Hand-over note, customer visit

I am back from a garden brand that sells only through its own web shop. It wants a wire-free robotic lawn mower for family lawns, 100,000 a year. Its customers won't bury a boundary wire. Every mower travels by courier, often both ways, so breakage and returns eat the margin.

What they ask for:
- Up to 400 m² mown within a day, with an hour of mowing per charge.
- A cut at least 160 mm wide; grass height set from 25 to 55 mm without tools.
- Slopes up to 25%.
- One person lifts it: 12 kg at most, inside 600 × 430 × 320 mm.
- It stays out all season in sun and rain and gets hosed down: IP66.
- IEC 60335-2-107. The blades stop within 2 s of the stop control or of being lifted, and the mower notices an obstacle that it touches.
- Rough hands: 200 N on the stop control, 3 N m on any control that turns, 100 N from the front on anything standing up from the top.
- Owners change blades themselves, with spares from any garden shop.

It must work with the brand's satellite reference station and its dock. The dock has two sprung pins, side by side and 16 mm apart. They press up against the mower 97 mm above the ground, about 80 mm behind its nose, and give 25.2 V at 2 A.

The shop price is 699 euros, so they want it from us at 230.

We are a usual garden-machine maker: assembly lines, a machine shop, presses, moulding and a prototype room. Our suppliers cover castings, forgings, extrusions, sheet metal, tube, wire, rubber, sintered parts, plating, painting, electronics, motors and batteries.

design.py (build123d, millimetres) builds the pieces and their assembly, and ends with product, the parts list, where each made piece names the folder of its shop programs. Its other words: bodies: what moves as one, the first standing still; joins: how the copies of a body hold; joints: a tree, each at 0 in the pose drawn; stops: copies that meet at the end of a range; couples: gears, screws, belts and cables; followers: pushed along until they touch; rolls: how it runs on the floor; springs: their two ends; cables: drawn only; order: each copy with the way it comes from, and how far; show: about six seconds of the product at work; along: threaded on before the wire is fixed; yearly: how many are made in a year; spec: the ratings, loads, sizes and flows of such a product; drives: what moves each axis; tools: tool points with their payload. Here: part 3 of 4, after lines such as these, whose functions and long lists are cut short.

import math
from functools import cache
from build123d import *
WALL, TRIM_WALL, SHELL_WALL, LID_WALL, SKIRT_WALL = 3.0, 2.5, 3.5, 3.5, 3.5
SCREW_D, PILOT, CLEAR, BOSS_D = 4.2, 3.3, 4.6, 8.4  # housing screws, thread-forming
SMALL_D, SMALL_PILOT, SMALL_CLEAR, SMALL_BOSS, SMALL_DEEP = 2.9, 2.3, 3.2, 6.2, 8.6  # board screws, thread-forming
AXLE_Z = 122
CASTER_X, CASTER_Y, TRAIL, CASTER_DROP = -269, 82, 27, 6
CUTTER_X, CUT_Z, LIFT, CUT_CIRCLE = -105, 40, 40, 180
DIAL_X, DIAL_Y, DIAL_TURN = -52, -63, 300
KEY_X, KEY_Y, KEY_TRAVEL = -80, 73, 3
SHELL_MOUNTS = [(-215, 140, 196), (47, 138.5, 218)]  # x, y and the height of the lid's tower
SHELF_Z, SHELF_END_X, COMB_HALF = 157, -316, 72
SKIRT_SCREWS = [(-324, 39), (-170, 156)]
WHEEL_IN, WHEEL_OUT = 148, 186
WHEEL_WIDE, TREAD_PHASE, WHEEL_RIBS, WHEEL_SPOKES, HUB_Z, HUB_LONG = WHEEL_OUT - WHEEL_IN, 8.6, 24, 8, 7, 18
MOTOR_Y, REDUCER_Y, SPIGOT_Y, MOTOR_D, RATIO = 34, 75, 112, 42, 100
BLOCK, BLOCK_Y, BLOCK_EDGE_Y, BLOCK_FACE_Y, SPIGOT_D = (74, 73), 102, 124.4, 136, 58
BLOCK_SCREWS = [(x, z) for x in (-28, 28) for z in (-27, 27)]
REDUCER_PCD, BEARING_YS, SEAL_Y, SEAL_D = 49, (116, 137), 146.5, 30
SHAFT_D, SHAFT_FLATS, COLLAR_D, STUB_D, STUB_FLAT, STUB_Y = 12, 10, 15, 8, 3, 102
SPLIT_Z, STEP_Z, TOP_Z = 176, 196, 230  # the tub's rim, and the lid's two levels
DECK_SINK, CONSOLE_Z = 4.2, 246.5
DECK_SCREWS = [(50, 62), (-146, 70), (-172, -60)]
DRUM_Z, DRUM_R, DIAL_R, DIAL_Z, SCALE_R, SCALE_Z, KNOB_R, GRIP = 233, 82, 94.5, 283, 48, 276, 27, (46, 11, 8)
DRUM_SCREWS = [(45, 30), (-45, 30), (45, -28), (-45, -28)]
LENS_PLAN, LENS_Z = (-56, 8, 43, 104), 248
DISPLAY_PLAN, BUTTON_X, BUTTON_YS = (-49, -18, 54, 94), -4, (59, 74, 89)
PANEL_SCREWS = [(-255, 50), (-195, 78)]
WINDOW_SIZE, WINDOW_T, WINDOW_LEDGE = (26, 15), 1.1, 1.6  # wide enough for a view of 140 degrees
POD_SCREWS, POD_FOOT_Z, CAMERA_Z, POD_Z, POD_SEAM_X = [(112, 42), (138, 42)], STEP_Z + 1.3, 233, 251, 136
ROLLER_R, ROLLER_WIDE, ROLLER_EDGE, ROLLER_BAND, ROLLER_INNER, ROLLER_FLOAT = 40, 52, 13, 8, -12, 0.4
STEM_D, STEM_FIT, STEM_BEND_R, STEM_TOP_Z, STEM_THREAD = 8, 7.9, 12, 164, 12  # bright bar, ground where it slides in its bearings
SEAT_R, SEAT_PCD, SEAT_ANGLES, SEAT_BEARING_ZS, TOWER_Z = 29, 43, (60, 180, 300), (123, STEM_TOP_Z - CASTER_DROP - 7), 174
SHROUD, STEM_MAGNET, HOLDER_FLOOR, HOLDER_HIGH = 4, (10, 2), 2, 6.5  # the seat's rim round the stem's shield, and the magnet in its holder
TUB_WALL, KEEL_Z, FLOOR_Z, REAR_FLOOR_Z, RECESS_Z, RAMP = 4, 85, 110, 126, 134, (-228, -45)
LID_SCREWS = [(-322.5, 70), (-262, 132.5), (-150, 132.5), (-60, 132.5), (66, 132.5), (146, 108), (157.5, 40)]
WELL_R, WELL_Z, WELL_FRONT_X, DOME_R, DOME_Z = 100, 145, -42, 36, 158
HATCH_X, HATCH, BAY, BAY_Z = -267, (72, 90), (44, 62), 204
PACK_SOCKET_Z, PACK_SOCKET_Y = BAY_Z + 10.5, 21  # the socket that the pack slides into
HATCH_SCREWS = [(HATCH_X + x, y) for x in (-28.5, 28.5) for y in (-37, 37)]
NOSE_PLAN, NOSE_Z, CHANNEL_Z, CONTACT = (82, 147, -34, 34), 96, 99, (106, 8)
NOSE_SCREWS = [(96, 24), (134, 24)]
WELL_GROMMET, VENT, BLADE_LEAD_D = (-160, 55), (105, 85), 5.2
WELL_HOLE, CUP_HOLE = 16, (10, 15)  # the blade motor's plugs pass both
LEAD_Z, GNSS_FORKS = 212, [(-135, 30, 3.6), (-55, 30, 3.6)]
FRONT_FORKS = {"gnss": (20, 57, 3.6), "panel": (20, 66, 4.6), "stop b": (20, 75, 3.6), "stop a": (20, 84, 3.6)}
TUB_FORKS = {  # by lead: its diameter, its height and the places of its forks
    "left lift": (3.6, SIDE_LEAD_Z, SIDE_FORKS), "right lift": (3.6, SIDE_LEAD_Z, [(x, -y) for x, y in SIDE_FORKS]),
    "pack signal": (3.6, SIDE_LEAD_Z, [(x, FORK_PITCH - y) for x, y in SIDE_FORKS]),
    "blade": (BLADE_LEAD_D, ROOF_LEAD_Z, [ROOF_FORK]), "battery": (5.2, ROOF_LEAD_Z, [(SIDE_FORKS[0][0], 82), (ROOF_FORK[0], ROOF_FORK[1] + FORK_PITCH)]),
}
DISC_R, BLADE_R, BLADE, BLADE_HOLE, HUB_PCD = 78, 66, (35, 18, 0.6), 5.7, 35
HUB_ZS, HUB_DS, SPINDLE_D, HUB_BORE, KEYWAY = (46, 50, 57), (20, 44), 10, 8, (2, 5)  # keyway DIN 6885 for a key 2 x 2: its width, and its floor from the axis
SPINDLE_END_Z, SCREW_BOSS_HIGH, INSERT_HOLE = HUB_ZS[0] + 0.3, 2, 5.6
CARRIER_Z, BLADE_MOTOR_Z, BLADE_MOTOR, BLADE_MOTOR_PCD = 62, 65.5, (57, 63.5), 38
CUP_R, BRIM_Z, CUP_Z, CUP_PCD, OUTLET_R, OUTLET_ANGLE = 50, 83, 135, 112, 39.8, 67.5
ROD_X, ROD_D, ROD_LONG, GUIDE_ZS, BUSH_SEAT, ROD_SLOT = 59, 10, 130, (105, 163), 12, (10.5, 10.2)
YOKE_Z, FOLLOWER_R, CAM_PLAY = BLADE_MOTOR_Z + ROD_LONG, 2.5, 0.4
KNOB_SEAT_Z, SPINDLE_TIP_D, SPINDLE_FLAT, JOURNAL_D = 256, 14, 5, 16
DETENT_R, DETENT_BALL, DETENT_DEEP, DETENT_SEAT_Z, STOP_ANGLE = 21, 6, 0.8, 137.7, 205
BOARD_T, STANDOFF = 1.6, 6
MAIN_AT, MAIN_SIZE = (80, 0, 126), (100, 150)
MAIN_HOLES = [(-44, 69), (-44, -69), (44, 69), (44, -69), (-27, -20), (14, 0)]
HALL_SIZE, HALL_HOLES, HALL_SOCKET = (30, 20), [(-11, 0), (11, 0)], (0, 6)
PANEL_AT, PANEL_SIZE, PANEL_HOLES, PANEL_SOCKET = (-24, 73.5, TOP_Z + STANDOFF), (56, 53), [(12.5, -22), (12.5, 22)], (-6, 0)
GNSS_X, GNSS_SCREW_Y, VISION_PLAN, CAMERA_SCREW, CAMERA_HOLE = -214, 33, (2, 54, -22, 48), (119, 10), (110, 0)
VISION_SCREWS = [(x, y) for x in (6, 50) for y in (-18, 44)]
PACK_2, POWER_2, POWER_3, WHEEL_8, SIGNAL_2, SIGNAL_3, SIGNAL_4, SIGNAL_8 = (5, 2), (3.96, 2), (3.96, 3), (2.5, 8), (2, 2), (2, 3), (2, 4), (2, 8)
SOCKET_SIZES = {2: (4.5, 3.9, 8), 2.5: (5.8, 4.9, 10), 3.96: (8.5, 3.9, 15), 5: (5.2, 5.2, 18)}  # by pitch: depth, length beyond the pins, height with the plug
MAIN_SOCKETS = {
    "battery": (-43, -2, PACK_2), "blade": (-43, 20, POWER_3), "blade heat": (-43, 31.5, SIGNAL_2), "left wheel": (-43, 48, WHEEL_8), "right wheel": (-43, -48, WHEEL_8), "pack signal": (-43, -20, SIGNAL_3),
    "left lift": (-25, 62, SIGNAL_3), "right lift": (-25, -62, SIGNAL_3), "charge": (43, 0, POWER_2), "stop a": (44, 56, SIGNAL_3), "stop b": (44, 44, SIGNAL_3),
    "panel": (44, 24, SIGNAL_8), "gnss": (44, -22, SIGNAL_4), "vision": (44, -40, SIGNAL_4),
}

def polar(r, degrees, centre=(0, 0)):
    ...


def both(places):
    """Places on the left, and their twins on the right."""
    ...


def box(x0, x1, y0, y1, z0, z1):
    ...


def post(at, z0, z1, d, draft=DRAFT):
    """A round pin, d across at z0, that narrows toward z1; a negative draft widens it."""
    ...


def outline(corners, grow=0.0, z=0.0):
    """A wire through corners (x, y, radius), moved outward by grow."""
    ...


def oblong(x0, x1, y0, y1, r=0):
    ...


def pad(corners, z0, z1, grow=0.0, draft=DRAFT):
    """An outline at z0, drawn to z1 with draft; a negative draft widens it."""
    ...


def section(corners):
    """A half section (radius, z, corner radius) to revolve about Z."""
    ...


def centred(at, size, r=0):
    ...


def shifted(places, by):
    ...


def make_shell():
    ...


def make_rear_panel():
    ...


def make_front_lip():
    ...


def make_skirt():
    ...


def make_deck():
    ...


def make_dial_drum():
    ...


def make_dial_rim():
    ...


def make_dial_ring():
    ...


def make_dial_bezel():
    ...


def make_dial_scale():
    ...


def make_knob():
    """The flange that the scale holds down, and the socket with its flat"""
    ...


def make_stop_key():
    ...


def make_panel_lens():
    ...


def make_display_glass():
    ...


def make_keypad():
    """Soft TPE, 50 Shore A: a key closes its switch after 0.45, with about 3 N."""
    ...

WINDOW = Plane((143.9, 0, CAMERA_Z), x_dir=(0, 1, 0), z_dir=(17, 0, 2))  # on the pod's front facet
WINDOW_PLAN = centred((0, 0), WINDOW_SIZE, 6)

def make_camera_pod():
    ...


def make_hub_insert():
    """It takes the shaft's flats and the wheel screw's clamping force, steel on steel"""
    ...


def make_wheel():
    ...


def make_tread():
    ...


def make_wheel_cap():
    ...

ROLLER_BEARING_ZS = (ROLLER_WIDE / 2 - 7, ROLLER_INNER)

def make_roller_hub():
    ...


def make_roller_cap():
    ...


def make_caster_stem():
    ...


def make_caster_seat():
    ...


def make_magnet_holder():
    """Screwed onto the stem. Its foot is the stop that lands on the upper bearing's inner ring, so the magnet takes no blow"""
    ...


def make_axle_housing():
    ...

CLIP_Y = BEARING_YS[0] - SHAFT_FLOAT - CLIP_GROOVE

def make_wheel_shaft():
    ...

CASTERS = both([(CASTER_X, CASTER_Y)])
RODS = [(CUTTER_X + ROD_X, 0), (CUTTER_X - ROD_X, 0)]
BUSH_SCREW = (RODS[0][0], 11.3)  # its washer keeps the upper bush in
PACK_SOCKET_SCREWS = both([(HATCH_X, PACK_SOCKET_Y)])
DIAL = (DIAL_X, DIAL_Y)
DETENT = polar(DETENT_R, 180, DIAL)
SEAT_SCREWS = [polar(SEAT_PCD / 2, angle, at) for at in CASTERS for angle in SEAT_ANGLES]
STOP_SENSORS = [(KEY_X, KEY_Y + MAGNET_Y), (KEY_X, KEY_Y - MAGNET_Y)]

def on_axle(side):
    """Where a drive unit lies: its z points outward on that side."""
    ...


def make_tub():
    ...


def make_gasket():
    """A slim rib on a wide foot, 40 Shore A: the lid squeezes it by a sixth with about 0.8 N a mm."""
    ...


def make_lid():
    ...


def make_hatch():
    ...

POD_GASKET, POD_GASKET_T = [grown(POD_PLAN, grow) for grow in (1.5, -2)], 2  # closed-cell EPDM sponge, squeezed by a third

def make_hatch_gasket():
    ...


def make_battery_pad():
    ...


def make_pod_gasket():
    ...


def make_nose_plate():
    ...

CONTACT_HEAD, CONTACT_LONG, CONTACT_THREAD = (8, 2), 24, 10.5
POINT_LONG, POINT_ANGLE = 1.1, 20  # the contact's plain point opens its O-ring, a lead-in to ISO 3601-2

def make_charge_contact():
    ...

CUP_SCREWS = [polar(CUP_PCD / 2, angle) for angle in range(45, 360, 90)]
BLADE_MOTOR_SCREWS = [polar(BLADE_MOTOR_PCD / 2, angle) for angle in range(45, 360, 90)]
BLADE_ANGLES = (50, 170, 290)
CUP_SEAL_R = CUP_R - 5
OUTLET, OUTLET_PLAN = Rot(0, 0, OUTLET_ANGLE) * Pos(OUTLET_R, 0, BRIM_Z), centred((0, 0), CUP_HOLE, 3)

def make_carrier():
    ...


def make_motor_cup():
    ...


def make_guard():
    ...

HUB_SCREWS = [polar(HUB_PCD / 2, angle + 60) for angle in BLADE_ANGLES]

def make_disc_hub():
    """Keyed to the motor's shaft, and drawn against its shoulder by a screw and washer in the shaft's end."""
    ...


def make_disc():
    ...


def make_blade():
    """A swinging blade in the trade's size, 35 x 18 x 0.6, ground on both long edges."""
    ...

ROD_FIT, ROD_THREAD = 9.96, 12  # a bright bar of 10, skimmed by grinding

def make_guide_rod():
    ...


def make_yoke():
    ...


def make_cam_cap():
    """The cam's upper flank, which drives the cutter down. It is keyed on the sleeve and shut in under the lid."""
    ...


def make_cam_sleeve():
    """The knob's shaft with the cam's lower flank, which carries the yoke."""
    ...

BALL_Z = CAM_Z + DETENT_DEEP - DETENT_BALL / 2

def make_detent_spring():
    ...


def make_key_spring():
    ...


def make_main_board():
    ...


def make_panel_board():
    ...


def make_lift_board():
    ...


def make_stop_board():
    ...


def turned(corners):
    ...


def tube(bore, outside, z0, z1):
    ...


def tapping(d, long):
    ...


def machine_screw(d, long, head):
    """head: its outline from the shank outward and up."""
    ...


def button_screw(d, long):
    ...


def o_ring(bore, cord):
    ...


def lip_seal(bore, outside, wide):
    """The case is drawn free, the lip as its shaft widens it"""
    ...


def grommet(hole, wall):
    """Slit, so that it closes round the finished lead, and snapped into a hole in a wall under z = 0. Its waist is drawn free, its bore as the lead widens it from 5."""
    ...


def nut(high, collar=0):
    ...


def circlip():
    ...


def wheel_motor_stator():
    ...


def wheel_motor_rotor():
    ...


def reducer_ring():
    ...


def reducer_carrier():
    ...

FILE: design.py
def blade_motor_stator():
    r, bore, foot, top = BLADE_MOTOR[0] / 2, SPINDLE_D / 2 + 0.05, BLADE_MOTOR_Z, BLADE_MOTOR_Z + BLADE_MOTOR[1]
    with BuildPart() as case:
        revolve(section([(bore, foot - 1.5), (12.5, foot - 1.5), (12.5, foot), (r, foot), (r, top, 2), (0, top), (0, top - 3), (bore, top - 3), (bore, top - 12), (14.3, top - 12), (14.3, foot + 10), (bore, foot + 10)]), Axis.Z)
        add([post(p, foot, foot + 7, 4, 0) for p in BLADE_MOTOR_SCREWS], mode=Mode.SUBTRACT)
    return case.part


def blade_motor_rotor():
    """Its shaft steps down to a tapped end, and comes with the key in it."""
    r, end, foot, top = SPINDLE_D / 2, HUB_BORE / 2 - 0.01, BLADE_MOTOR_Z, BLADE_MOTOR_Z + BLADE_MOTOR[1]
    with BuildPart() as rotor:
        revolve(section([(0, SPINDLE_END_Z + 10), (2, SPINDLE_END_Z + 10), (2, SPINDLE_END_Z), (end - 0.4, SPINDLE_END_Z), (end, SPINDLE_END_Z + 0.4), (end, HUB_ZS[2]), (r, HUB_ZS[2]),
                         (r, foot + 10.1), (14, foot + 10.1), (14, top - 12.1), (r, top - 12.1), (r, top - 3.1), (0, top - 3.1)]), Axis.Z)
        add(box(end - 1, KEYWAY[1] - 0.2, 0.01 - KEYWAY[0] / 2, KEYWAY[0] / 2 - 0.01, SPINDLE_END_Z + 1.5, SPINDLE_END_Z + 9.5))
    return rotor.part


def battery():
    with BuildPart() as pack:
        with BuildSketch():
            RectangleRounded(BAY[0] - 2.2, BAY[1] - 2.2, 9)
        extrude(amount=BAY_Z - REAR_FLOOR_Z - WALL - 4)
    return pack.part


def pack_socket():
    with BuildPart() as unit:
        add([pad(centred((0, 0), (13, 29), 5), BAY_Z, PACK_SOCKET_Z + 6, draft=0), pad(centred((0, 0), (13, 2 * PACK_SOCKET_Y + 8), 4), PACK_SOCKET_Z, PACK_SOCKET_Z + BOARD_T, draft=0)])
        add([post(p, PACK_SOCKET_Z, PACK_SOCKET_Z + BOARD_T, SMALL_CLEAR, 0) for p in both([(0, PACK_SOCKET_Y)])], mode=Mode.SUBTRACT)
    return unit.part


def camera_glass():
    with BuildPart() as glass:
        add(pad(WINDOW_PLAN, -WINDOW_T, 0, draft=0))
    return glass.part


def socket(pitch, ways):
    """A keyed board socket; the row of pins runs along y. Its plug is drawn pushed home, in one piece with it"""
    deep, extra, high = SOCKET_SIZES[pitch]
    with BuildPart() as housing:
        Box(deep, pitch * (ways - 1) + extra, high * 0.75, align=(Align.CENTER, Align.CENTER, Align.MIN))
        Box(deep - 1.2, pitch * (ways - 1) + extra - 1.2, high, align=(Align.CENTER, Align.CENTER, Align.MIN))
        add(box(0, deep / 2, -0.8, 0.8, 0, high))
    return housing.part


def socket_high(kind):
    return SOCKET_SIZES[kind[0]][2]


HUNG_Z = TOP_Z - LID_WALL - STANDOFF
# The modules' own sockets: the middle of each mouth, and the way that it faces.
CAMERA_PORT, GNSS_PORT = ((121, 0, 214), (-1, 0, 0)), ((GNSS_X + 22, 10, HUNG_Z - 4), (1, 0, 0))
VISION_PORTS = ((28, VISION_PLAN[2] - 2, HUNG_Z - 4), (0, -1, 0)), ((VISION_PLAN[1] - 4, 13, HUNG_Z - 4), (1, 0, 0))


def port(mouth, way):
    return Plane(mouth, x_dir=(0, 0, 1), z_dir=way) * box(-2.2, 2.4, -5, 5, -6, 0)


def camera():
    with BuildPart() as unit:
        add([box(115, 137, -14, 14, STEP_Z, STEP_Z + 2), box(125, 133, -12, 12, STEP_Z + 2, CAMERA_Z + 9), port(*CAMERA_PORT)])
        add(Plane((133, 0, CAMERA_Z), z_dir=(1, 0, 0)) * post((0, 0), 0, 7.2, 11, 0))
        add([post(p, STEP_Z, STEP_Z + 2, SMALL_CLEAR, 0) for p in both([CAMERA_SCREW])], mode=Mode.SUBTRACT)
    return unit.part


def vision_module():
    x0, x1, y0, y1 = VISION_PLAN
    with BuildPart() as unit:
        add([pad(oblong(*VISION_PLAN, 3), HUNG_Z - BOARD_T, HUNG_Z, draft=0), box(x0 + 9, x1 - 9, y0 + 3, y1 - 3, HUNG_Z - 6, HUNG_Z - BOARD_T)])
        add([box(x0 + 9, x1 - 9, y, y + 2, HUNG_Z - 14, HUNG_Z - 6) for y in range(y0 + 4, y1 - 4, 6)] + [port(*p) for p in VISION_PORTS])
        add([post(p, HUNG_Z - 2, HUNG_Z, SMALL_CLEAR, 0) for p in VISION_SCREWS], mode=Mode.SUBTRACT)
    return unit.part


def gnss_receiver():
    with BuildPart() as unit:
        add([pad(centred((GNSS_X, 0), (50, 2 * GNSS_SCREW_Y + 9), 12), HUNG_Z - BOARD_T, HUNG_Z, draft=0), post((GNSS_X, 0), HUNG_Z, HUNG_Z + 5, 46, 0), pad(centred((GNSS_X, 0), (34, 34), 2), HUNG_Z - 7, HUNG_Z - BOARD_T, draft=0), port(*GNSS_PORT)])
        add([post(p, HUNG_Z - 2, HUNG_Z, SMALL_CLEAR, 0) for p in both([(GNSS_X, GNSS_SCREW_Y)])], mode=Mode.SUBTRACT)
    return unit.part


def display():
    x0, x1, y0, y1 = DISPLAY_PLAN
    foot = PANEL_AT[2] + BOARD_T
    with BuildPart() as unit:
        add([box(x0 - 1, x1 + 1, y0 - 1, y1 + 1, foot + 4, LENS_Z - 0.5), box(x0 + 1, x0 + 3.5, y0 + 15, y1 - 15, foot, foot + 4), box(x1 - 3.5, x1 - 1, y0, y1, foot, foot + 4)])
    return unit.part


def ring_terminal():
    with BuildPart() as lug_end:
        with BuildSketch():
            Circle(4)
            with Locations((8, 0)):
                Rectangle(14, 4)
            Circle(4.3 / 2, mode=Mode.SUBTRACT)
        extrude(amount=0.8)
    return lug_end.part


# ================================================================ places
SIDES = (1, -1)  # left, right
FLIP = Rot(180, 0, 0)
CUTTER, ON_DIAL = Pos(CUTTER_X, 0), Pos(*DIAL)
AXLES = [on_axle(side) for side in SIDES]
HUBS = [axle * Rot(0, 0, TREAD_PHASE) for axle in AXLES]
WHEELS = [hub * Pos(0, 0, WHEEL_IN) for hub in HUBS]
STEMS = [Pos(*at) for at in CASTERS]
ROLLERS = [stem * Pos(-TRAIL, 0, ROLLER_R) * Rot(-90, 0, 0) for stem in STEMS]
BLADES = [CUTTER * Rot(0, 0, angle) * Pos(BLADE_R, 0) for angle in BLADE_ANGLES]
HALL_BOARDS = [Pos(*at, TOWER_Z + STANDOFF) for at in CASTERS] + [Pos(*at, HUNG_Z) * turn for at, turn in zip(STOP_SENSORS, (FLIP, Rot(0, 180, 0)))]
MAIN_TOP, TERMINAL_Z = MAIN_AT[2] + BOARD_T, FLOOR_Z + TUB_WALL + 2
SHELF_UNDER = (SHELF_Z - 2.95, SHELF_Z - 2.4)


def down(places, z):
    """Screws driven from above, with their heads at z."""
    return [Pos(p[0], p[1], z) for p in places]


def up(places, z):
    return [Pos(p[0], p[1], z) * FLIP for p in places]


def main_sockets(kind):
    return [Pos(MAIN_AT[0] + x, MAIN_AT[1] + y, MAIN_TOP) for x, y, own in MAIN_SOCKETS.values() if own == kind]


if __name__ == "__main__":
    screw, long_screw, guard_screw = tapping(SCREW_D, 13), tapping(SCREW_D, 16), tapping(SCREW_D, 19)
    small_screw, reducer_screw = tapping(SMALL_D, 9.5), tapping(SMALL_D, 13)
    m5, m4 = button_screw(5, 12), button_screw(4, 8)
    disc_screw = machine_screw(4, 12, [(2, 0), (3.5, 0), (3.5, 3.6), (3.15, 4)])
    magnet_screw, large_washer = button_screw(4, 12), tube(4.3, 12, 0, 1)
    blade_screw = machine_screw(4, 7, [(2, -1), (2.75, -1), (2.75, 0), (5, 0), (5, 1.2), (3, 2.6)])
    inner_608, outer_608, inner_6001, outer_6001 = tube(8, 12.5, 0, 7), tube(12.6, 22, 0, 7), tube(12, 17.1, 0, 8), tube(17.2, 28, 0, 8)
    hub_insert, wheel, tread, wheel_cap, axle_housing, wheel_shaft = make_hub_insert(), make_wheel(), make_tread(), make_wheel_cap(), make_axle_housing(), make_wheel_shaft()
    seat, stem, holder, roller_hub, roller_cap = make_caster_seat(), make_caster_stem(), make_magnet_holder(), make_roller_hub(), make_roller_cap()
    blade, rod, lift_board, stop_board, contact = make_blade(), make_guide_rod(), make_lift_board(), make_stop_board(), make_charge_contact()
    stator, rotor, ring_gear, sun, planets = wheel_motor_stator(), wheel_motor_rotor(), reducer_ring(), tube(4, 8, REDUCER_Y + 2.1, REDUCER_Y + 10), reducer_carrier()
    shaft_seal, axle_o_ring, clip, wheel_washer = lip_seal(COLLAR_D, SEAL_D, 7), o_ring(SPIGOT_D, 2.5), circlip(), tube(5.3, 15, 0, 1.2)
    collar, shield, washer, stem_magnet = tube(8, 12, 0, 2), tube(8, 22, 0, 1.5), tube(5.3, 10, 0, 1), post((0, 0), 0, STEM_MAGNET[1], STEM_MAGNET[0], 0)
    bush, wiper, contact_o_ring, terminal_nut = tube(ROD_D + 0.03, BUSH_SEAT + 0.08, 0, 10), lip_seal(ROD_FIT, 16, 4), o_ring(4, 1.5), nut(3.2, 1.8)
    insert = turned([(2, 0), (INSERT_HOLE / 2 + 0.04, 0), (INSERT_HOLE / 2 + 0.04, 6), (4, 6), (4, 6.8), (2, 6.8)])  # drawn at the root of its knurl, which melts into the wall
    key_magnet, screw_o_ring, terminal, contact_nut = turned([(0, 0), (3, 0), (3, 3), (0, 3)]), o_ring(4.2, 1.5), ring_terminal(), nut(2)
    sockets = {kind: socket(*kind) for _, _, kind in MAIN_SOCKETS.values()}
    spacer, axle_spacer, here = tube(8.1, 11, 0, SEAT_BEARING_ZS[1] - SEAT_BEARING_ZS[0] - 7), tube(12.1, 16, BEARING_YS[0] + 8, BEARING_YS[1]), Location()
    assembly = Compound(children=[
        here * make_tub(),  # Tub-1
        here * make_lid(),  # Lid-1
        here * make_gasket(),  # Gasket-1
        here * make_shell(),  # Shell-1
        here * make_front_lip(),  # Front lip-1
        here * make_rear_panel(),  # Rear panel-1
        here * make_skirt(),  # Skirt-1
        here * make_deck(),  # Deck-1
        *[at * long_screw for at in down(both(LID_SCREWS), SPLIT_Z + WALL)],  # Lid screw
        *[Pos(x, y, top - WALL) * FLIP * long_screw for x, y, top in both(SHELL_MOUNTS)],  # Shell screw
        *[at * screw for p, z in zip(SKIRT_SCREWS, SHELF_UNDER) for at in up(both([p]), z)],  # Skirt screw
        *[at * screw for at in down(DECK_SCREWS, TOP_Z + TRIM_WALL)],  # Deck screw
        *[at * screw for at in up(both(PANEL_SCREWS), TOP_Z - LID_WALL)],  # Panel screw
        *[at * screw_o_ring for at in down(both(PANEL_SCREWS), TOP_Z - 0.6)],  # Panel screw seal
        Pos(*VENT, STEP_Z) * turned([(0, -5), (5, -5), (5, 0), (7, 0), (7, 3, 1), (0, 3)]),  # Breather-1

        ON_DIAL * make_dial_drum(),  # Dial drum-1
        ON_DIAL * make_dial_rim(),  # Dial rim-1
        ON_DIAL * make_dial_ring(),  # Dial ring-1
        ON_DIAL * make_dial_bezel(),  # Dial bezel-1
        ON_DIAL * make_dial_scale(),  # Dial scale-1
        ON_DIAL * make_knob(),  # Knob-1
        ON_DIAL * make_cam_sleeve(),  # Cam sleeve-1
        ON_DIAL * make_cam_cap(),  # Cam cap-1
        Pos(*DIAL, TOP_Z + 1) * lip_seal(JOURNAL_D - 0.2, 24, 7),  # Sleeve seal-1
        *[at * screw for at in down(shifted(DRUM_SCREWS, DIAL), TOP_Z + TRIM_WALL)],  # Drum screw
        Pos(*DETENT, BALL_Z) * Solid.make_sphere(DETENT_BALL / 2),  # Detent ball-1
        Pos(*DETENT, DETENT_SEAT_Z) * make_detent_spring(),  # Detent spring-1

        Pos(KEY_X, KEY_Y) * make_stop_key(),  # Stop key-1
        Pos(KEY_X, KEY_Y, TOP_Z) * make_key_spring(),  # Key spring-1
        *[at * key_magnet for at in down(STOP_SENSORS, TOP_Z + KEY_TRAVEL)],  # Key magnet
        here * make_panel_lens(),  # Panel lens-1
        here * make_display_glass(),  # Display glass-1
        here * make_keypad(),  # Keypad-1
        Pos(PANEL_AT) * make_panel_board(),  # Panel board-1
        here * display(),  # Display-1
        Pos(PANEL_AT) * Pos(*PANEL_SOCKET) * FLIP * sockets[SIGNAL_8],  # Panel socket-1
        *[at * small_screw for at in down(shifted(PANEL_HOLES, PANEL_AT), PANEL_AT[2] + BOARD_T)],  # Panel board screw

        here * make_camera_pod(),  # Camera pod-1
        Pos(0, 0, (STEP_Z + POD_FOOT_Z - POD_GASKET_T) / 2) * make_pod_gasket(),  # Pod gasket-1
        WINDOW.location * camera_glass(),  # Camera window-1
        here * camera(),  # Camera-1
        *[at * screw for at in down(both(POD_SCREWS), POD_FOOT_Z + TRIM_WALL)],  # Pod screw
        *[at * small_screw for at in down(both([CAMERA_SCREW]), STEP_Z + 2)],  # Camera screw
        here * vision_module(),  # Vision module-1
        here * gnss_receiver(),  # Satellite receiver-1
        *[at * small_screw for at in up(VISION_SCREWS + both([(GNSS_X, GNSS_SCREW_Y)]), HUNG_Z - BOARD_T)],  # Module screw

        Pos(MAIN_AT) * make_main_board(),  # Main board-1
        *[at * small_screw for at in down(shifted(MAIN_HOLES, MAIN_AT), MAIN_TOP)],  # Main board screw
        *[at * sockets[PACK_2] for at in main_sockets(PACK_2)],  # Battery socket
        *[at * sockets[POWER_2] for at in main_sockets(POWER_2)],  # Power socket
        *[at * sockets[SIGNAL_2] for at in main_sockets(SIGNAL_2)],  # Thermistor socket
        *[at * sockets[POWER_3] for at in main_sockets(POWER_3)],  # Blade socket
        *[at * sockets[WHEEL_8] for at in main_sockets(WHEEL_8)],  # Wheel socket
        *[at * sockets[SIGNAL_3] for at in main_sockets(SIGNAL_3)],  # Sensor socket
        *[at * sockets[SIGNAL_4] for at in main_sockets(SIGNAL_4)],  # Serial socket
        *[at * sockets[SIGNAL_8] for at in main_sockets(SIGNAL_8)],  # Panel socket
        *[at * lift_board for at in HALL_BOARDS[:2]],  # Lift board
        *[at * stop_board for at in HALL_BOARDS[2:]],  # Stop board
        *[at * Pos(*HALL_SOCKET, BOARD_T) * Rot(0, 0, 90) * sockets[SIGNAL_3] for at in HALL_BOARDS],  # Hall socket
        *[at * Pos(*p, BOARD_T) * small_screw for at in HALL_BOARDS for p in HALL_HOLES],  # Hall screw

        Pos(HATCH_X, 0, REAR_FLOOR_Z + WALL + 4) * battery(),  # Battery-1
        Pos(HATCH_X, 0) * pack_socket(),  # Pack socket-1
        *[at * small_screw for at in down(PACK_SOCKET_SCREWS, PACK_SOCKET_Z + BOARD_T)],  # Pack socket screw
        Pos(HATCH_X, 0, REAR_FLOOR_Z + WALL - 1) * make_battery_pad(),  # Battery pad-1
        here * make_hatch(),  # Hatch-1
        Pos(HATCH_X, 0, RECESS_Z - 1.6) * make_hatch_gasket(),  # Hatch gasket-1
        *[at * screw for at in up(HATCH_SCREWS, RECESS_Z - WALL)],  # Hatch screw
        here * make_nose_plate(),  # Nose plate-1
        *[at * small_screw for at in up(both(NOSE_SCREWS), FLOOR_Z - TRIM_WALL)],  # Nose screw
        *[at * contact for at in down(both([CONTACT]), CHANNEL_Z)],  # Charge contact
        *[at * contact_o_ring for at in down(both([CONTACT]), FLOOR_Z + 1)],  # Contact seal
        *[at * contact_nut for at in down(both([CONTACT]), FLOOR_Z + TUB_WALL)],  # Contact nut
        *[at * terminal for at in down(both([CONTACT]), TERMINAL_Z)],  # Ring terminal
        *[at * terminal_nut for at in down(both([CONTACT]), TERMINAL_Z + 0.8)],  # Terminal nut

        *[at * axle_housing for at in AXLES],  # Axle housing
        *[at * Pos(0, 0, BLOCK_FACE_Y - 1) * axle_o_ring for at in AXLES],  # Axle O ring
        *[at * Pos(*p, BLOCK_FACE_Y + WALL) * screw for at in AXLES for p in BLOCK_SCREWS],  # Axle screw
        *[at * stator for at in AXLES],  # Wheel motor stator
        *[at * rotor for at in AXLES],  # Wheel motor rotor
        *[at * ring_gear for at in AXLES],  # Reducer ring
        *[at * sun for at in AXLES],  # Reducer sun
        *[at * planets for at in HUBS],  # Reducer carrier
        *[at * Pos(*polar(REDUCER_PCD / 2, angle), SPIGOT_Y - 3) * FLIP * reducer_screw for at in AXLES for angle in range(45, 360, 90)],  # Reducer screw
        *[at * Pos(0, 0, y) * outer_6001 for at in AXLES for y in BEARING_YS],  # Axle bearing outer
        *[at * Pos(0, 0, y) * inner_6001 for at in AXLES for y in BEARING_YS],  # Axle bearing inner
        *[at * axle_spacer for at in AXLES],  # Axle spacer
        *[at * Pos(0, 0, SEAL_Y) * shaft_seal for at in AXLES],  # Shaft seal
        *[at * wheel_shaft for at in HUBS],  # Wheel shaft
        *[at * Pos(0, 0, CLIP_Y + 0.05) * clip for at in AXLES],  # Shaft clip
        *[at * hub_insert for at in WHEELS],  # Hub insert

        *[at * wheel for at in WHEELS],  # Wheel
        *[at * tread for at in WHEELS],  # Tread
        *[at * wheel_cap for at in WHEELS],  # Wheel cap
        *[at * Pos(0, 0, HUB_Z + HUB_LONG) * wheel_washer for at in WHEELS],  # Wheel washer
        *[at * Pos(0, 0, HUB_Z + HUB_LONG + 1.2) * m5 for at in WHEELS],  # Wheel screw

        *[at * seat for at in STEMS],  # Caster seat
        *[at * screw for at in up(SEAT_SCREWS, RECESS_Z - WALL)],  # Seat screw
        *[at * Pos(0, 0, z) * outer_608 for at in STEMS for z in SEAT_BEARING_ZS],  # Swivel bearing outer
        *[at * Pos(0, 0, z) * inner_608 for at in STEMS for z in SEAT_BEARING_ZS],  # Swivel bearing inner
        *[at * Pos(0, 0, SEAT_BEARING_ZS[0] + 7) * spacer for at in STEMS],  # Bearing spacer
        *[at * stem for at in STEMS],  # Caster stem
        *[at * Pos(0, 0, SEAT_BEARING_ZS[0] - 2) * collar for at in STEMS],  # Stem collar
        *[at * Pos(0, 0, SEAT_BEARING_ZS[0] - 3.5) * shield for at in STEMS],  # Stem shield
        *[at * Pos(0, 0, ROLLER_WIDE / 2) * collar for at in ROLLERS],  # Roller collar
        *[at * Pos(0, 0, STEM_TOP_Z) * holder for at in STEMS],  # Magnet holder
        *[at * Pos(0, 0, STEM_TOP_Z + HOLDER_FLOOR) * magnet_screw for at in STEMS],  # Magnet screw
        *[at * Pos(0, 0, STEM_TOP_Z + HOLDER_HIGH - STEM_MAGNET[1]) * stem_magnet for at in STEMS],  # Stem magnet
        *[at * roller_hub for at in ROLLERS],  # Roller hub
        *[at * roller_cap for at in ROLLERS],  # Roller cap
        *[at * Pos(0, 0, z) * outer_608 for at in ROLLERS for z in ROLLER_BEARING_ZS],  # Roller bearing outer
        *[at * Pos(0, 0, z) * inner_608 for at in ROLLERS for z in ROLLER_BEARING_ZS],  # Roller bearing inner
        *[at * Pos(0, 0, ROLLER_INNER - ROLLER_FLOAT - 1) * washer for at in ROLLERS],  # Roller washer
        *[at * Pos(0, 0, ROLLER_INNER - ROLLER_FLOAT - 1) * FLIP * m5 for at in ROLLERS],  # Roller screw

        CUTTER * make_carrier(),  # Carrier-1
        CUTTER * make_motor_cup(),  # Motor cup-1
        CUTTER * Pos(0, 0, BLADE_MOTOR_Z + 1.5) * o_ring(2 * CUP_SEAL_R, 2),  # Cup O ring-1
        CUTTER * blade_motor_stator(),  # Blade motor stator-1
        CUTTER * blade_motor_rotor(),  # Blade motor rotor-1
        *[CUTTER * at * m4 for at in up(BLADE_MOTOR_SCREWS, CARRIER_Z)],  # Motor screw
        *[CUTTER * at * screw_o_ring for at in down(BLADE_MOTOR_SCREWS, BLADE_MOTOR_Z - 0.6)],  # Motor screw seal
        CUTTER * Pos(0, 0, CARRIER_Z - 4.2) * lip_seal(SPINDLE_D, 18, 4),  # Spindle seal-1
        CUTTER * OUTLET * grommet(Face(outline(OUTLET_PLAN)), 2.6),  # Cup grommet-1
        Pos(*WELL_GROMMET, WELL_Z + TUB_WALL) * grommet(Circle(WELL_HOLE / 2).face(), TUB_WALL),  # Well grommet-1
        CUTTER * make_guard(),  # Guard-1
        *[CUTTER * at * guard_screw for at in up(CUP_SCREWS, CARRIER_Z - WALL)],  # Guard screw
        *[at * rod for at in down(RODS, BLADE_MOTOR_Z)],  # Guide rod
        *[at * m5 for at in up(RODS, CARRIER_Z) + down(RODS, YOKE_Z + 3.5)],  # Rod screw
        *[Pos(*RODS[0], z) * bush for z in (GUIDE_ZS[0] + 4, GUIDE_ZS[1] - 10)],  # Guide bush
        Pos(*BUSH_SCREW, GUIDE_ZS[1]) * large_washer,  # Bush washer-1
        Pos(*BUSH_SCREW, GUIDE_ZS[1] + 1) * screw,  # Bush screw-1
        *[at * wiper for at in down(RODS, GUIDE_ZS[0])],  # Rod wiper
        CUTTER * make_yoke(),  # Yoke-1
        CUTTER * make_disc_hub(),  # Disc hub-1
        CUTTER * Pos(0, 0, HUB_ZS[0] - 1) * large_washer,  # Hub washer-1
        CUTTER * Pos(0, 0, HUB_ZS[0] - 1) * FLIP * m4,  # Hub screw-1
        CUTTER * make_disc(),  # Disc-1
        *[CUTTER * at * disc_screw for at in up(HUB_SCREWS, HUB_ZS[1] - WALL - SCREW_BOSS_HIGH)],  # Disc screw
        *[at * Pos(0, 0, CUT_Z + 1) * insert for at in BLADES],  # Blade insert
        *[at * Pos(0, 0, CUT_Z + 0.03) * blade for at in BLADES],  # Blade
        *[at * Pos(0, 0, CUT_Z) * FLIP * blade_screw for at in BLADES],  # Blade screw
    ])


# ================================================================ the product
GREEN, BLACK, GLOSS_BLACK, CHASSIS, SILVER = "#0cbf5c plastic", "#202023 plastic", "#151517 plastic", "#3c3d42 plastic", "#b4bccb plastic"
WHEEL_MOTOR = "brushless motor 42 x 41, 24 V 26 W, 4000 rpm, 62 mN m, with Hall sensors and a flanged three-stage planetary reducer 100:1, 6 N m"
BLADE_MOTOR_NAME = "brushless motor 57 x 63.5, 18 V 48 W, 3290 rpm, 0.14 N m, sensorless, with a thermistor in the winding and a keyed, tapped shaft end"
ABOVE, BELOW, LEFT, RIGHT, AHEAD, BEHIND = [0, 0, 1], [0, 0, -1], [0, 1, 0], [0, -1, 0], [1, 0, 0], [-1, 0, 0]


def made(name, material, finish, **more):
    return {name: {"folder": name.lower().replace(" ", "_"), "material": material, "finish": finish, **more}}


def bought(what, *names, **more):
    return {name: {"bought": what, **more} for name in names}


def thread(d, pitch, start, end, male=False):
    return {"male": male, "d": d, "pitch": pitch, "from": list(start), "to": list(end)}


def copies(name, first, last=None):
    return [f"{name}-{k}" for k in range(first, (last or first) + 1)]


def put(names, way=None, travel=40, **more):
    return {"put": [names] if isinstance(names, str) else names, **({"from": way, "travel": travel} if way else {}), **more}


def bearing(name, k):
    return [f"{name} bearing outer-{k}", f"{name} bearing inner-{k}"]


RUBBER = dict(material="rubber NBR", finish="black rubber")
PLUG = dict(material="PA6", finish="white plastic", grams=2)
pieces = {
    **made("Tub", "PP-GF30", CHASSIS), **made("Lid", "PC-ABS", CHASSIS), **made("Gasket", "silicone", "white rubber"),
    **made("Shell", "ASA", GREEN), **made("Front lip", "ASA", CHASSIS), **made("Rear panel", "ASA", GREEN), **made("Skirt", "PP", BLACK), **made("Deck", "ASA", BLACK),
    **made("Dial drum", "ASA", GLOSS_BLACK), **made("Dial rim", "ASA", SILVER), **made("Dial ring", "ASA", GREEN), **made("Dial bezel", "ASA", SILVER), **made("Dial scale", "ASA", BLACK),
    **made("Knob", "ASA", GLOSS_BLACK), **made("Cam sleeve", "acetal (POM)", "white plastic"), **made("Cam cap", "acetal (POM)", "white plastic"), **made("Detent spring", "stainless steel 304", "stainless steel"),
    **made("Stop key", "ASA", "#e8392e plastic"), **made("Key spring", "stainless steel 304", "stainless steel"), **made("Panel lens", "PC", GLOSS_BLACK), **made("Keypad", "TPE", "#4a4c52 rubber"),
    **made("Camera pod", "ASA", "#3d424c plastic"), **made("Pod gasket", "foam", "black foam"),
    **made("Main board", "FR4", "green"), **made("Panel board", "FR4", "green"), **made("Lift board", "FR4", "green"), **made("Stop board", "FR4", "green"),
    **made("Hatch", "PC-ABS", CHASSIS), **made("Hatch gasket", "rubber EPDM", "black rubber"), **made("Battery pad", "foam", "black foam"), **made("Nose plate", "PP-GF30", CHASSIS),
    **made("Charge contact", "brass C260", "nickel", threads=[thread(4, 0.7, (0, 0, CONTACT_LONG - POINT_LONG), (0, 0, CONTACT_LONG - CONTACT_THREAD), True)]),
    **made("Axle housing", "PA6-GF30", CHASSIS), **made("Wheel shaft", "stainless steel 303", "stainless steel"),
    **made("Hub insert", "sintered stainless steel", "stainless steel"), **made("Wheel", "PP-GF30", BLACK), **made("Tread", "TPE", "#f4611e rubber"), **made("Wheel cap", "ASA", GLOSS_BLACK),
    **made("Caster seat", "PA6-GF30", BLACK), **made("Caster stem", "stainless steel 304", "stainless steel"), **made("Magnet holder", "PA6", BLACK), **made("Roller hub", "PA6", BLACK), **made("Roller cap", "PA6", BLACK),
    **made("Carrier", "PA6-GF30", BLACK), **made("Motor cup", "PA6-GF30", BLACK), **made("Guard", "PP-GF30", CHASSIS), **made("Guide rod", "stainless steel 303", "stainless steel"), **made("Yoke", "PA6-GF30", BLACK),
    **made("Disc hub", "aluminium 6061-T6", "aluminium"), **made("Disc", "PA6-GF30", CHASSIS), **made("Blade", "stainless steel 420", "stainless steel"),

    **bought("TAPPING 4.2x13", "Skirt screw", "Deck screw", "Panel screw", "Drum screw", "Pod screw", "Hatch screw", "Axle screw", "Seat screw", "Bush screw", finish="stainless steel"),
    **bought("TAPPING 4.2x16", "Lid screw", "Shell screw", finish="stainless steel"), **bought("TAPPING 4.2x19", "Guard screw", finish="stainless steel"),
    **bought("TAPPING 2.9x9.5", "Main board screw", "Panel board screw", "Module screw", "Hall screw", "Pack socket screw", "Camera screw", "Nose screw", finish="stainless steel"),
    **bought("TAPPING 2.9x13", "Reducer screw"), **bought("ISO7380 M5x12 with locking patch", "Wheel screw", "Roller screw", "Rod screw", finish="stainless steel"), **bought("ISO7380 M4x8 with locking patch", "Motor screw", "Hub screw", finish="stainless steel"),
    **bought("ISO4762 M4x12 with locking patch", "Disc screw", finish="stainless steel"), **bought("ISO7380 M4x12 with locking patch", "Magnet screw", finish="stainless steel"),
    **bought("ISO4035 M4", "Contact nut"), **bought("ISO10511 M4", "Terminal nut"), **bought("ISO7089 M5", "Roller washer", finish="stainless steel"),
    **bought("flanged heat-set insert M4, 6.3 over its knurl, for a hole of 5.6", "Blade insert", material="brass C360", finish="brass", threads=[thread(4, 0.7, (0, 0, 0), (0, 0, 6.8))]),
    **bought("circlip DIN 471 for a shaft of 12", "Shaft clip", material="spring steel", finish="blackened steel", flexible=True),
    **bought("BALL 6", "Detent ball"), **bought("MAGNET 6x3", "Key magnet"), **bought("MAGNET 10x2", "Stem magnet"),
    **bought("BEARING 608-2RS, stainless", "Swivel bearing outer", "Swivel bearing inner", material="stainless steel 420", finish="stainless steel"),
    **bought("BEARING 608-2RS", "Roller bearing outer", "Roller bearing inner", material="steel", finish="steel"),
    **bought("BEARING 6001-2RS", "Axle bearing outer", "Axle bearing inner", material="steel", finish="steel"),
    **bought("ORING 58x2.5", "Axle O ring"), **bought("ORING 90x2", "Cup O ring"), **bought("ORING 4.2x1.5", "Panel screw seal", "Motor screw seal"), **bought("ORING 4x1.5", "Contact seal"),
    **bought("mower blade screw M4 with a shoulder 5.5 x 1 and a locking patch", "Blade screw", material="stainless steel 304", finish="stainless steel", threads=[thread(4, 0.7, (0, 0, -1), (0, 0, -7), True)]),
    **bought("large washer ISO 7093 M5", "Wheel washer", material="stainless steel 304", finish="stainless steel"), **bought("large washer ISO 7093 M4", "Bush washer", "Hub washer", material="stainless steel 304", finish="stainless steel"),
    **bought("support ring 8 x 12 x 2", "Stem collar", "Roller collar", material="stainless steel 304", finish="stainless steel"), **bought("washer 8 x 22 x 1.5", "Stem shield", material="stainless steel 304", finish="stainless steel"),
    **bought("bearing spacer 8.1 x 11 x 21", "Bearing spacer", material="aluminium", finish="aluminium"), **bought("bearing spacer 12.1 x 16 x 13", "Axle spacer", material="steel", finish="zinc steel"),
    **bought("rotary lip seal 15 x 30 x 7", "Shaft seal", **RUBBER), **bought("rotary lip seal 16 x 24 x 7", "Sleeve seal", **RUBBER), **bought("rotary lip seal 10 x 18 x 4", "Spindle seal", **RUBBER),
    **bought("rod wiper 10 x 16 x 4", "Rod wiper", **RUBBER),
    **bought("slit sealing grommet, bore 5, for an oblong hole 10 x 15 in a wall of 2.6", "Cup grommet", material="rubber EPDM", finish="black rubber"), **bought("slit sealing grommet, bore 5, for a hole of 16 in a wall of 4", "Well grommet", material="rubber EPDM", finish="black rubber"),
    **bought("polymer plain bush 10 x 12 x 10", "Guide bush", material="acetal (POM)", finish="#d8c878 plastic"),
    **bought("self-adhesive breather with PTFE membrane for a 10 mm hole, IP67", "Breather", material="PA6", finish=BLACK),
    **bought("cover glass 26 x 15 x 1.1", "Camera window", material="glass", finish="clear"), **bought("tinted cover glass 34 x 43 x 1", "Display glass", material="glass", finish="#6d7076 plastic"),
    **bought("crimp ring terminal M4", "Ring terminal", material="copper", finish="tin"),
    **bought(WHEEL_MOTOR, "Wheel motor stator", material="steel", finish="zinc steel", grams=225), **bought(WHEEL_MOTOR, "Wheel motor rotor", material="steel", finish="steel", grams=75),
    **bought(WHEEL_MOTOR, "Reducer ring", material="steel", finish="blackened steel", grams=210), **bought(WHEEL_MOTOR, "Reducer sun", material="steel", finish="steel", grams=3),
    **bought(WHEEL_MOTOR, "Reducer carrier", material="steel", finish="steel", grams=190),
    **bought(BLADE_MOTOR_NAME, "Blade motor stator", material="steel", finish="blackened steel", grams=510, threads=[thread(4, 0.7, (*p, BLADE_MOTOR_Z), (*p, BLADE_MOTOR_Z + 7)) for p in BLADE_MOTOR_SCREWS]),
    **bought(BLADE_MOTOR_NAME, "Blade motor rotor", material="steel", finish="steel", grams=190, threads=[thread(4, 0.7, (0, 0, SPINDLE_END_Z), (0, 0, SPINDLE_END_Z + 10))]),
    **bought("lithium-ion pack 21.6 V 2.55 Ah, 15 A, six high-drain 18650 cells, with protection board and thermistor", "Battery", material="PC", finish="#2a5fb0 plastic", grams=400),
    **bought("floating blade connector for a battery pack, 5 ways, 15 A", "Pack socket", material="PA6", finish=BLACK, grams=12),
    **bought("colour camera module, 140 degrees, 3.3 V 0.5 W", "Camera", material="PC", finish=BLACK, grams=18),
    **bought("vision computer module with Wi-Fi, Bluetooth and heat sink, 5 V 3 W", "Vision module", material="aluminium", finish="aluminium", grams=60),
    **bought("RTK satellite receiver with patch antenna, 5 V 0.6 W", "Satellite receiver", material="FR4", finish="#c9b48a plastic", grams=60),
    **bought("OLED display module, I2C, 3.3 V 0.1 W", "Display", material="glass", finish=GLOSS_BLACK, grams=8),
    **bought("XT30 socket with plug, 2 ways, 15 A", "Battery socket", material="PA6", finish="yellow plastic", grams=2), **bought("JST PH socket with plug, 2 ways, 2 A", "Thermistor socket", **PLUG),
    **bought("JST VH socket with plug, 2 ways, 10 A", "Power socket", **PLUG), **bought("JST VH socket with plug, 3 ways, 10 A", "Blade socket", **PLUG),
    **bought("JST XH socket with plug, 8 ways, 3 A", "Wheel socket", **PLUG), **bought("JST PH socket with plug, 3 ways, 2 A", "Sensor socket", "Hall socket", **PLUG),
    **bought("JST PH socket with plug, 4 ways, 2 A", "Serial socket", **PLUG), **bought("JST PH socket with plug, 8 ways, 2 A", "Panel socket", **PLUG),
}
SENSOR_BOARDS = copies("Lift board", 1, 2) + copies("Stop board", 1, 2)
MAIN_PLUGS = ["Battery socket-1", "Power socket-1", "Blade socket-1", "Thermistor socket-1", *copies("Wheel socket", 1, 2), *copies("Sensor socket", 1, 5), *copies("Serial socket", 1, 2), "Panel socket-2"]

bodies = {
    "frame": ["Tub-1"],
    "knob": ["Knob-1", "Cam sleeve-1", "Cam cap-1"],
    "detent": ["Detent ball-1"],
    "stop key": ["Stop key-1", *copies("Key magnet", 1, 2)],
    "cutter": ["Carrier-1", "Motor cup-1", "Cup O ring-1", "Blade motor stator-1", *copies("Motor screw", 1, 4), *copies("Motor screw seal", 1, 4), "Spindle seal-1", "Cup grommet-1", "Guard-1", *copies("Guard screw", 1, 4),
               *copies("Guide rod", 1, 2), *copies("Rod screw", 1, 4), "Yoke-1"],
    "spindle": ["Blade motor rotor-1", "Disc hub-1", "Hub washer-1", "Hub screw-1", "Disc-1", *copies("Disc screw", 1, 3), *copies("Blade insert", 1, 3), *copies("Blade screw", 1, 3)],
    **{f"blade {k}": [f"Blade-{k}"] for k in (1, 2, 3)},
}
joins = [
    ["Front lip-1", "Shell-1", "glue"], ["Breather-1", "Lid-1", "glue"], ["Sleeve seal-1", "Lid-1", "press"],
    ["Knob-1", "Cam sleeve-1", "press"],  # a push fit: the flat carries the torque, and the scale keeps the knob on
    ["Dial rim-1", "Dial drum-1", "snap"], ["Dial ring-1", "Dial rim-1", "glue"], ["Dial bezel-1", "Dial ring-1", "glue"], ["Dial scale-1", "Dial bezel-1", "glue"],
    ["Panel lens-1", "Lid-1", "glue"],  # a ring of thin adhesive film, which peels off to reach the panel board
    ["Keypad-1", "Panel lens-1", "glue"],  # by the mat's margin; its three keys sink 0.45 on their webs, and have no joints
    ["Display glass-1", "Panel lens-1", "glue"], ["Camera window-1", "Camera pod-1", "glue"], ["Battery pad-1", "Hatch-1", "glue"], ["Hatch gasket-1", "Hatch-1", "glue"],
    ["Display-1", "Panel board-1", "solder"], ["Panel socket-1", "Panel board-1", "solder"], *[[plug, "Main board-1", "solder"] for plug in MAIN_PLUGS],
    *[[f"Hall socket-{k}", board, "solder"] for k, board in enumerate(SENSOR_BOARDS, 1)], *[[magnet, "Stop key-1", "glue"] for magnet in copies("Key magnet", 1, 2)],
    ["Spindle seal-1", "Carrier-1", "press"], ["Cup grommet-1", "Motor cup-1", "snap"], ["Well grommet-1", "Tub-1", "snap"], *[[name, "Tub-1", "press"] for name in copies("Rod wiper", 1, 2) + copies("Guide bush", 1, 2)],
    *[[name, "Disc-1", "press"] for name in copies("Blade insert", 1, 3)],  # pressed in hot from above, so that the plastic flows round the knurl and the flange carries the blade
]
joints = [
    {"name": "height knob", "type": "hinge", "on": "frame", "moves": "knob", "at": [*DIAL, SCALE_Z], "axis": BELOW, "range": [-DIAL_TURN / 2, DIAL_TURN / 2], "holds_by": ["Detent ball-1", "Cam sleeve-1"]},
    {"name": "detent", "type": "slide", "on": "frame", "moves": "detent", "at": [*DETENT, BALL_Z], "axis": ABOVE, "range": [-DETENT_DEEP - 0.1, 0.1]},
    {"name": "lift", "type": "slide", "on": "frame", "moves": "cutter", "at": [CUTTER_X, 0, sum(GUIDE_ZS) / 2], "axis": ABOVE, "range": [-LIFT / 2, LIFT / 2]},  # the cam's stroke; its two flanks drive the cutter both ways
    {"name": "spindle", "type": "hinge", "on": "cutter", "moves": "spindle", "at": [CUTTER_X, 0, BLADE_MOTOR_Z], "axis": ABOVE},  # it mows clockwise from above, so that drag tightens the hub screw
    *[{"name": f"blade {k}", "type": "hinge", "on": "spindle", "moves": f"blade {k}", "at": [*polar(BLADE_R, angle, (CUTTER_X, 0)), CUT_Z], "axis": ABOVE} for k, angle in enumerate(BLADE_ANGLES, 1)],
    {"name": "stop key", "type": "slide", "on": "frame", "moves": "stop key", "at": [KEY_X, KEY_Y, CONSOLE_Z], "axis": BELOW, "range": [0, KEY_TRAVEL]},
]
stops = [
    *[{"joint": "height knob", "at": way * DIAL_TURN / 2, "between": ["Cam sleeve-1", "Tub-1"]} for way in (1, -1)],
    {"joint": "stop key", "at": 0, "between": ["Stop key-1", "Deck-1"]}, {"joint": "stop key", "at": KEY_TRAVEL, "between": ["Stop key-1", "Lid-1"]},
]
drives = [{"joint": "spindle", "by": ["Blade motor stator-1", "Blade motor rotor-1"], "rated": 0.14, "peak": 0.3, "speed": 2800 * 6, "brake": False}]
couples, caster_steps, drive_steps, wheel_steps = [], [], [], []
for k, (side, name) in enumerate(zip(SIDES, ("left", "right")), 1):
    one = lambda *names: [f"{n}-{k}" for n in names]
    pair = lambda n: copies(n, 2 * k - 1, 2 * k)
    out, inward, pivot = [0, side, 0], [0, -side, 0], [CASTER_X, side * CASTER_Y, REAR_FLOOR_Z]
    bodies |= {
        f"{name} wheel": [*one("Hub insert", "Wheel", "Tread", "Wheel cap", "Wheel washer", "Wheel screw", "Wheel shaft", "Shaft clip", "Axle spacer", "Reducer carrier"), *pair("Axle bearing inner")],
        f"{name} rotor": one("Wheel motor rotor", "Reducer sun"),
        f"{name} swivel": [*pair("Swivel bearing inner"), *one("Bearing spacer")],
        f"{name} stem": [*one("Caster stem", "Stem shield", "Stem collar", "Roller collar", "Magnet holder", "Stem magnet", "Magnet screw", "Roller washer", "Roller screw"), *pair("Roller bearing inner")],
        f"{name} roller": [*one("Roller hub", "Roller cap"), *pair("Roller bearing outer")],
    }
    joins += [
        [*one("Wheel", "Hub insert"), "overmould"], [*one("Tread", "Wheel"), "overmould"], [*one("Wheel cap", "Tread"), "snap"], [*one("Shaft seal", "Axle housing"), "press"], [*one("Reducer sun", "Wheel motor rotor"), "press"],
        [*one("Roller cap", "Roller hub"), "snap"], [*one("Stem shield", "Caster stem"), "weld"], [*one("Roller collar", "Caster stem"), "weld"], [*one("Stem magnet", "Magnet holder"), "glue"],
        *[[ring_name, f"{host}-{k}", "press"] for n, host in (("Axle bearing outer", "Axle housing"), ("Axle bearing inner", "Wheel shaft"), ("Swivel bearing outer", "Caster seat"), ("Roller bearing outer", "Roller hub")) for ring_name in pair(n)],
    ]
    joints += [
        {"name": f"{name} wheel", "type": "hinge", "on": "frame", "moves": f"{name} wheel", "at": [0, side * BLOCK_FACE_Y, AXLE_Z], "axis": LEFT},
        {"name": f"{name} rotor", "type": "hinge", "on": "frame", "moves": f"{name} rotor", "at": [0, side * REDUCER_Y, AXLE_Z], "axis": LEFT},
        {"name": f"{name} swivel", "type": "hinge", "on": "frame", "moves": f"{name} swivel", "at": pivot, "axis": ABOVE},
        {"name": f"{name} drop", "type": "slide", "on": f"{name} swivel", "moves": f"{name} stem", "at": pivot, "axis": BELOW, "range": [0, CASTER_DROP], "lifted": True, "holds_by": "load"},
        {"name": f"{name} roller", "type": "hinge", "on": f"{name} stem", "moves": f"{name} roller", "at": [CASTER_X - TRAIL, side * CASTER_Y, ROLLER_R], "axis": LEFT},
    ]
    stops += [{"joint": f"{name} drop", "at": 0, "between": [f"Stem collar-{k}", pair("Swivel bearing inner")[0]]}, {"joint": f"{name} drop", "at": CASTER_DROP, "between": [f"Magnet holder-{k}", pair("Swivel bearing inner")[1]]}]
    couples.append({"follows": f"{name} rotor", "drive": f"{name} wheel", "ratio": RATIO, "between": one("Reducer sun", "Reducer carrier"), "unit": True})
    drives.append({"joint": f"{name} wheel", "by": one("Wheel motor stator", "Wheel motor rotor"), "rated": 2.5, "peak": 5, "speed": 32 * 6, "brake": False})
    caster_steps += [
        {"group": f"{name} caster", "steps": [
            put(one("Caster seat")), put(bearing("Swivel", 2 * k - 1), BELOW), put(one("Bearing spacer"), ABOVE), put(bearing("Swivel", 2 * k), ABOVE),
            {"group": f"{name} stem", "steps": [put(one("Caster stem")), put(one("Stem shield"), ABOVE, 60), put(one("Stem collar"), ABOVE, 60), put(one("Roller collar"), RIGHT, 50)]},
            put(f"@{name} stem", BELOW, 60), put(one("Magnet holder"), ABOVE), put(one("Magnet screw"), ABOVE), put(one("Stem magnet"), ABOVE)]},
        put(f"@{name} caster", BELOW, 70), put(copies("Seat screw", 3 * k - 2, 3 * k), BELOW, 20),
    ]
    drive_steps += [
        {"group": f"{name} drive", "steps": [
            put(one("Axle housing")), put(bearing("Axle", 2 * k), out), put(one("Axle spacer"), inward), put(bearing("Axle", 2 * k - 1), inward), put(one("Shaft seal"), out),
            put(one("Wheel shaft"), out, 70), put(one("Shaft clip"), inward, 20),  # a tube backs the inner rings while the shaft is pressed in
            put(one("Wheel motor stator", "Wheel motor rotor", "Reducer ring", "Reducer sun", "Reducer carrier"), inward), put(copies("Reducer screw", 4 * k - 3, 4 * k), inward, 20), put(one("Axle O ring"), inward, 120)]},
        put(f"@{name} drive", out, 130), put(copies("Axle screw", 4 * k - 3, 4 * k), out, 20),
    ]
    wheel_steps += [
        {"group": f"{name} wheel", "steps": [put(one("Hub insert")), put(one("Wheel"), out), put(one("Tread"), in_place="poured")]},  # the wheel is injected round its insert, and the tread round the wheel
        put(f"@{name} wheel", out, 70), put(one("Wheel washer"), out), put(one("Wheel screw"), out), put(one("Wheel cap"), out),
    ]
for k, name in ((2, "right"), (1, "left")):
    caster_steps += [
        {"group": f"{name} roller", "steps": [put(f"Roller hub-{k}"), put(bearing("Roller", 2 * k - 1), LEFT), put(bearing("Roller", 2 * k), RIGHT)]},
        put(f"@{name} roller", RIGHT, 45), put(f"Roller washer-{k}", RIGHT, 20), put(f"Roller screw-{k}", RIGHT, 20), put(f"Roller cap-{k}", RIGHT, 30),
    ]


def hall_steps(k, way):
    return [{"group": f"sensor {k}", "steps": [put(SENSOR_BOARDS[k - 1]), put(f"Hall socket-{k}", way, 15)]}, put(f"@sensor {k}", way, 70), put(copies("Hall screw", 2 * k - 1, 2 * k), way, 15)]


order = [
    put("Tub-1"), put("Pack socket-1", ABOVE), put(copies("Pack socket screw", 1, 2), ABOVE, 15), put("Battery-1", BELOW, 125),
    {"group": "hatch", "steps": [put("Hatch-1"), put("Battery pad-1", ABOVE), put("Hatch gasket-1", ABOVE)]}, put("@hatch", BELOW, 55), put(copies("Hatch screw", 1, 4), BELOW, 65),
    *caster_steps, *drive_steps,
    put("Guide bush-1", BELOW), put(copies("Rod wiper", 1, 2), BELOW), put("Guide bush-2", ABOVE), put("Bush washer-1", ABOVE, 20), put("Bush screw-1", ABOVE, 20),
    {"group": "cutter", "steps": [
        put("Carrier-1"), put("Spindle seal-1", BELOW), put(copies("Motor screw seal", 1, 4), ABOVE), put(["Blade motor stator-1", "Blade motor rotor-1"], ABOVE), put(copies("Motor screw", 1, 4), BELOW, 15), put("Cup O ring-1", ABOVE, 80),
        put("Motor cup-1", ABOVE, 80), put("Cup grommet-1", ABOVE, 70), put("Guard-1", BELOW), put(copies("Guard screw", 1, 4), BELOW, 25), put(copies("Guide rod", 1, 2), ABOVE), put(copies("Rod screw", 1, 2), BELOW, 20),
        put("Disc hub-1", BELOW), put("Hub washer-1", BELOW, 15), put("Hub screw-1", BELOW, 15)]},
    put("@cutter", BELOW, 130), put("Well grommet-1", ABOVE), put("Detent spring-1", ABOVE), put("Detent ball-1", ABOVE), put("Cam sleeve-1", ABOVE), put("Yoke-1", ABOVE), put(copies("Rod screw", 3, 4), ABOVE, 20), put("Cam cap-1", ABOVE, 100),
    put(copies("Contact seal", 1, 2), BELOW), put("Nose plate-1", BELOW), put(copies("Nose screw", 1, 4), BELOW, 20), put(copies("Charge contact", 1, 2), BELOW), put(copies("Contact nut", 1, 2), ABOVE, 15),
    put(copies("Ring terminal", 1, 2), ABOVE, 70), put(copies("Terminal nut", 1, 2), ABOVE, 15), *hall_steps(1, ABOVE), *hall_steps(2, ABOVE),
    {"group": "main board", "steps": [put("Main board-1"), put(MAIN_PLUGS, ABOVE, 20)]}, put("@main board", ABOVE, 70), put(copies("Main board screw", 1, 6), ABOVE, 15),
    {"group": "lid", "steps": [
        put("Lid-1"), put("Breather-1", ABOVE), put("Sleeve seal-1", ABOVE), *hall_steps(3, BELOW), *hall_steps(4, BELOW), put(["Vision module-1", "Satellite receiver-1"], BELOW, 60), put(copies("Module screw", 1, 6), BELOW, 15),
        {"group": "panel board", "steps": [put("Panel board-1"), put("Display-1", ABOVE), put("Panel socket-1", BELOW)]}, put("@panel board", ABOVE), put(copies("Panel board screw", 1, 2), ABOVE, 15),
        {"group": "lens", "steps": [put("Panel lens-1"), put("Display glass-1", ABOVE), put("Keypad-1", BELOW)]}, put("@lens", ABOVE),
        {"group": "key", "steps": [put("Stop key-1"), put(copies("Key magnet", 1, 2), BELOW)]}, put("Key spring-1", ABOVE), put("@key", ABOVE), put("Deck-1", ABOVE), put(copies("Deck screw", 1, 3), ABOVE, 20),
        put("Camera-1", ABOVE), put(copies("Camera screw", 1, 2), ABOVE, 15), put("Pod gasket-1", ABOVE, 60),
        {"group": "pod", "steps": [put("Camera pod-1"), put("Camera window-1", list(WINDOW.z_dir))]}, put("@pod", ABOVE, 60), put(copies("Pod screw", 1, 4), ABOVE, 20),
        put(copies("Panel screw seal", 1, 4), ABOVE), put("Rear panel-1", ABOVE), put(copies("Panel screw", 1, 4), BELOW, 20)]},
    put("Gasket-1", ABOVE, 110), put("@lid", ABOVE, 110), put(copies("Lid screw", 1, 14), ABOVE, 110), put("Dial drum-1", ABOVE, 60), put(copies("Drum screw", 1, 4), ABOVE, 20),
    {"group": "shell", "steps": [put("Shell-1"), put("Front lip-1", AHEAD, 60)]}, put("@shell", ABOVE, 220), put(copies("Shell screw", 1, 4), BELOW, 45),
    put("Knob-1", ABOVE), {"group": "dial", "steps": [put("Dial rim-1"), put("Dial ring-1", ABOVE), put("Dial bezel-1", ABOVE), put("Dial scale-1", BELOW)]}, put("@dial", ABOVE),
    put("Skirt-1", BEHIND, 260), put(copies("Skirt screw", 1, 4), BELOW, 20), *wheel_steps,
    {"group": "disc", "steps": [put("Disc-1"), put(copies("Blade insert", 1, 3), ABOVE)]}, put("@disc", BELOW), put(copies("Disc screw", 1, 3), BELOW, 15),
    put(copies("Blade", 1, 3), BELOW), put(copies("Blade screw", 1, 3), BELOW, 15),
]


def lead(d, colour, start, way, between, to, pin=0):
    """A lead from start, which it leaves along way, through points on the frame to a socket of the main board."""
    x, y, kind = MAIN_SOCKETS[to]
    top = MAIN_TOP + socket_high(kind)
    points = [p if isinstance(p[0], str) else ["frame", list(p)] for p in between]
    first = start if isinstance(start[0], str) else ["frame", list(start)]
    return {"d": d, "finish": f"{colour} rubber", "through": [[*first, list(way)], *points, ["frame", [MAIN_AT[0] + x, MAIN_AT[1] + y + pin * kind[0], top], BELOW]]}


def in_forks(name):
    """Where a lead lies in its forks in the tub."""
    _, z, places = TUB_FORKS[name]
    return [["frame", [*at, z], AHEAD] for at in places]


def hall_plug(k):
    return tuple((HALL_BOARDS[k] * Pos(*HALL_SOCKET, BOARD_T + socket_high(SIGNAL_3))).position)


def blade_core(turn, high=3):
    """Where a core leaves the blade motor, so many degrees from the cup's outlet, and its way."""
    return ["cutter", [*polar(BLADE_MOTOR[0] / 2, OUTLET_ANGLE + turn, (CUTTER_X, 0)), BLADE_MOTOR_Z + high]], [*polar(1, OUTLET_ANGLE), 0]


def service_loop(centre, r, hand=1):
    """One and a quarter turns of slack over the main board: with it a lead is plugged in while the lid stands 110 high, clear of the knob's shaft."""
    return [(*polar(r, hand * (90 - turn), centre), LOOP_ZS[0] + (LOOP_ZS[1] - LOOP_ZS[0]) * turn / 450) for turn in range(0, 451, 45)]


def lid_lead(name, colour, start, way, before, r, after=()):
    """A lead from the lid: through its fork there, and round a service loop of radius r."""
    x, y, d = FRONT_FORKS[name]
    return lead(d, colour, start, way, [*before, ["frame", [x, y, LEAD_Z], AHEAD], (54, (y + LEFT_LOOP[1] + r) / 2 + 3, 192), *service_loop(LEFT_LOOP, r), *after], name)
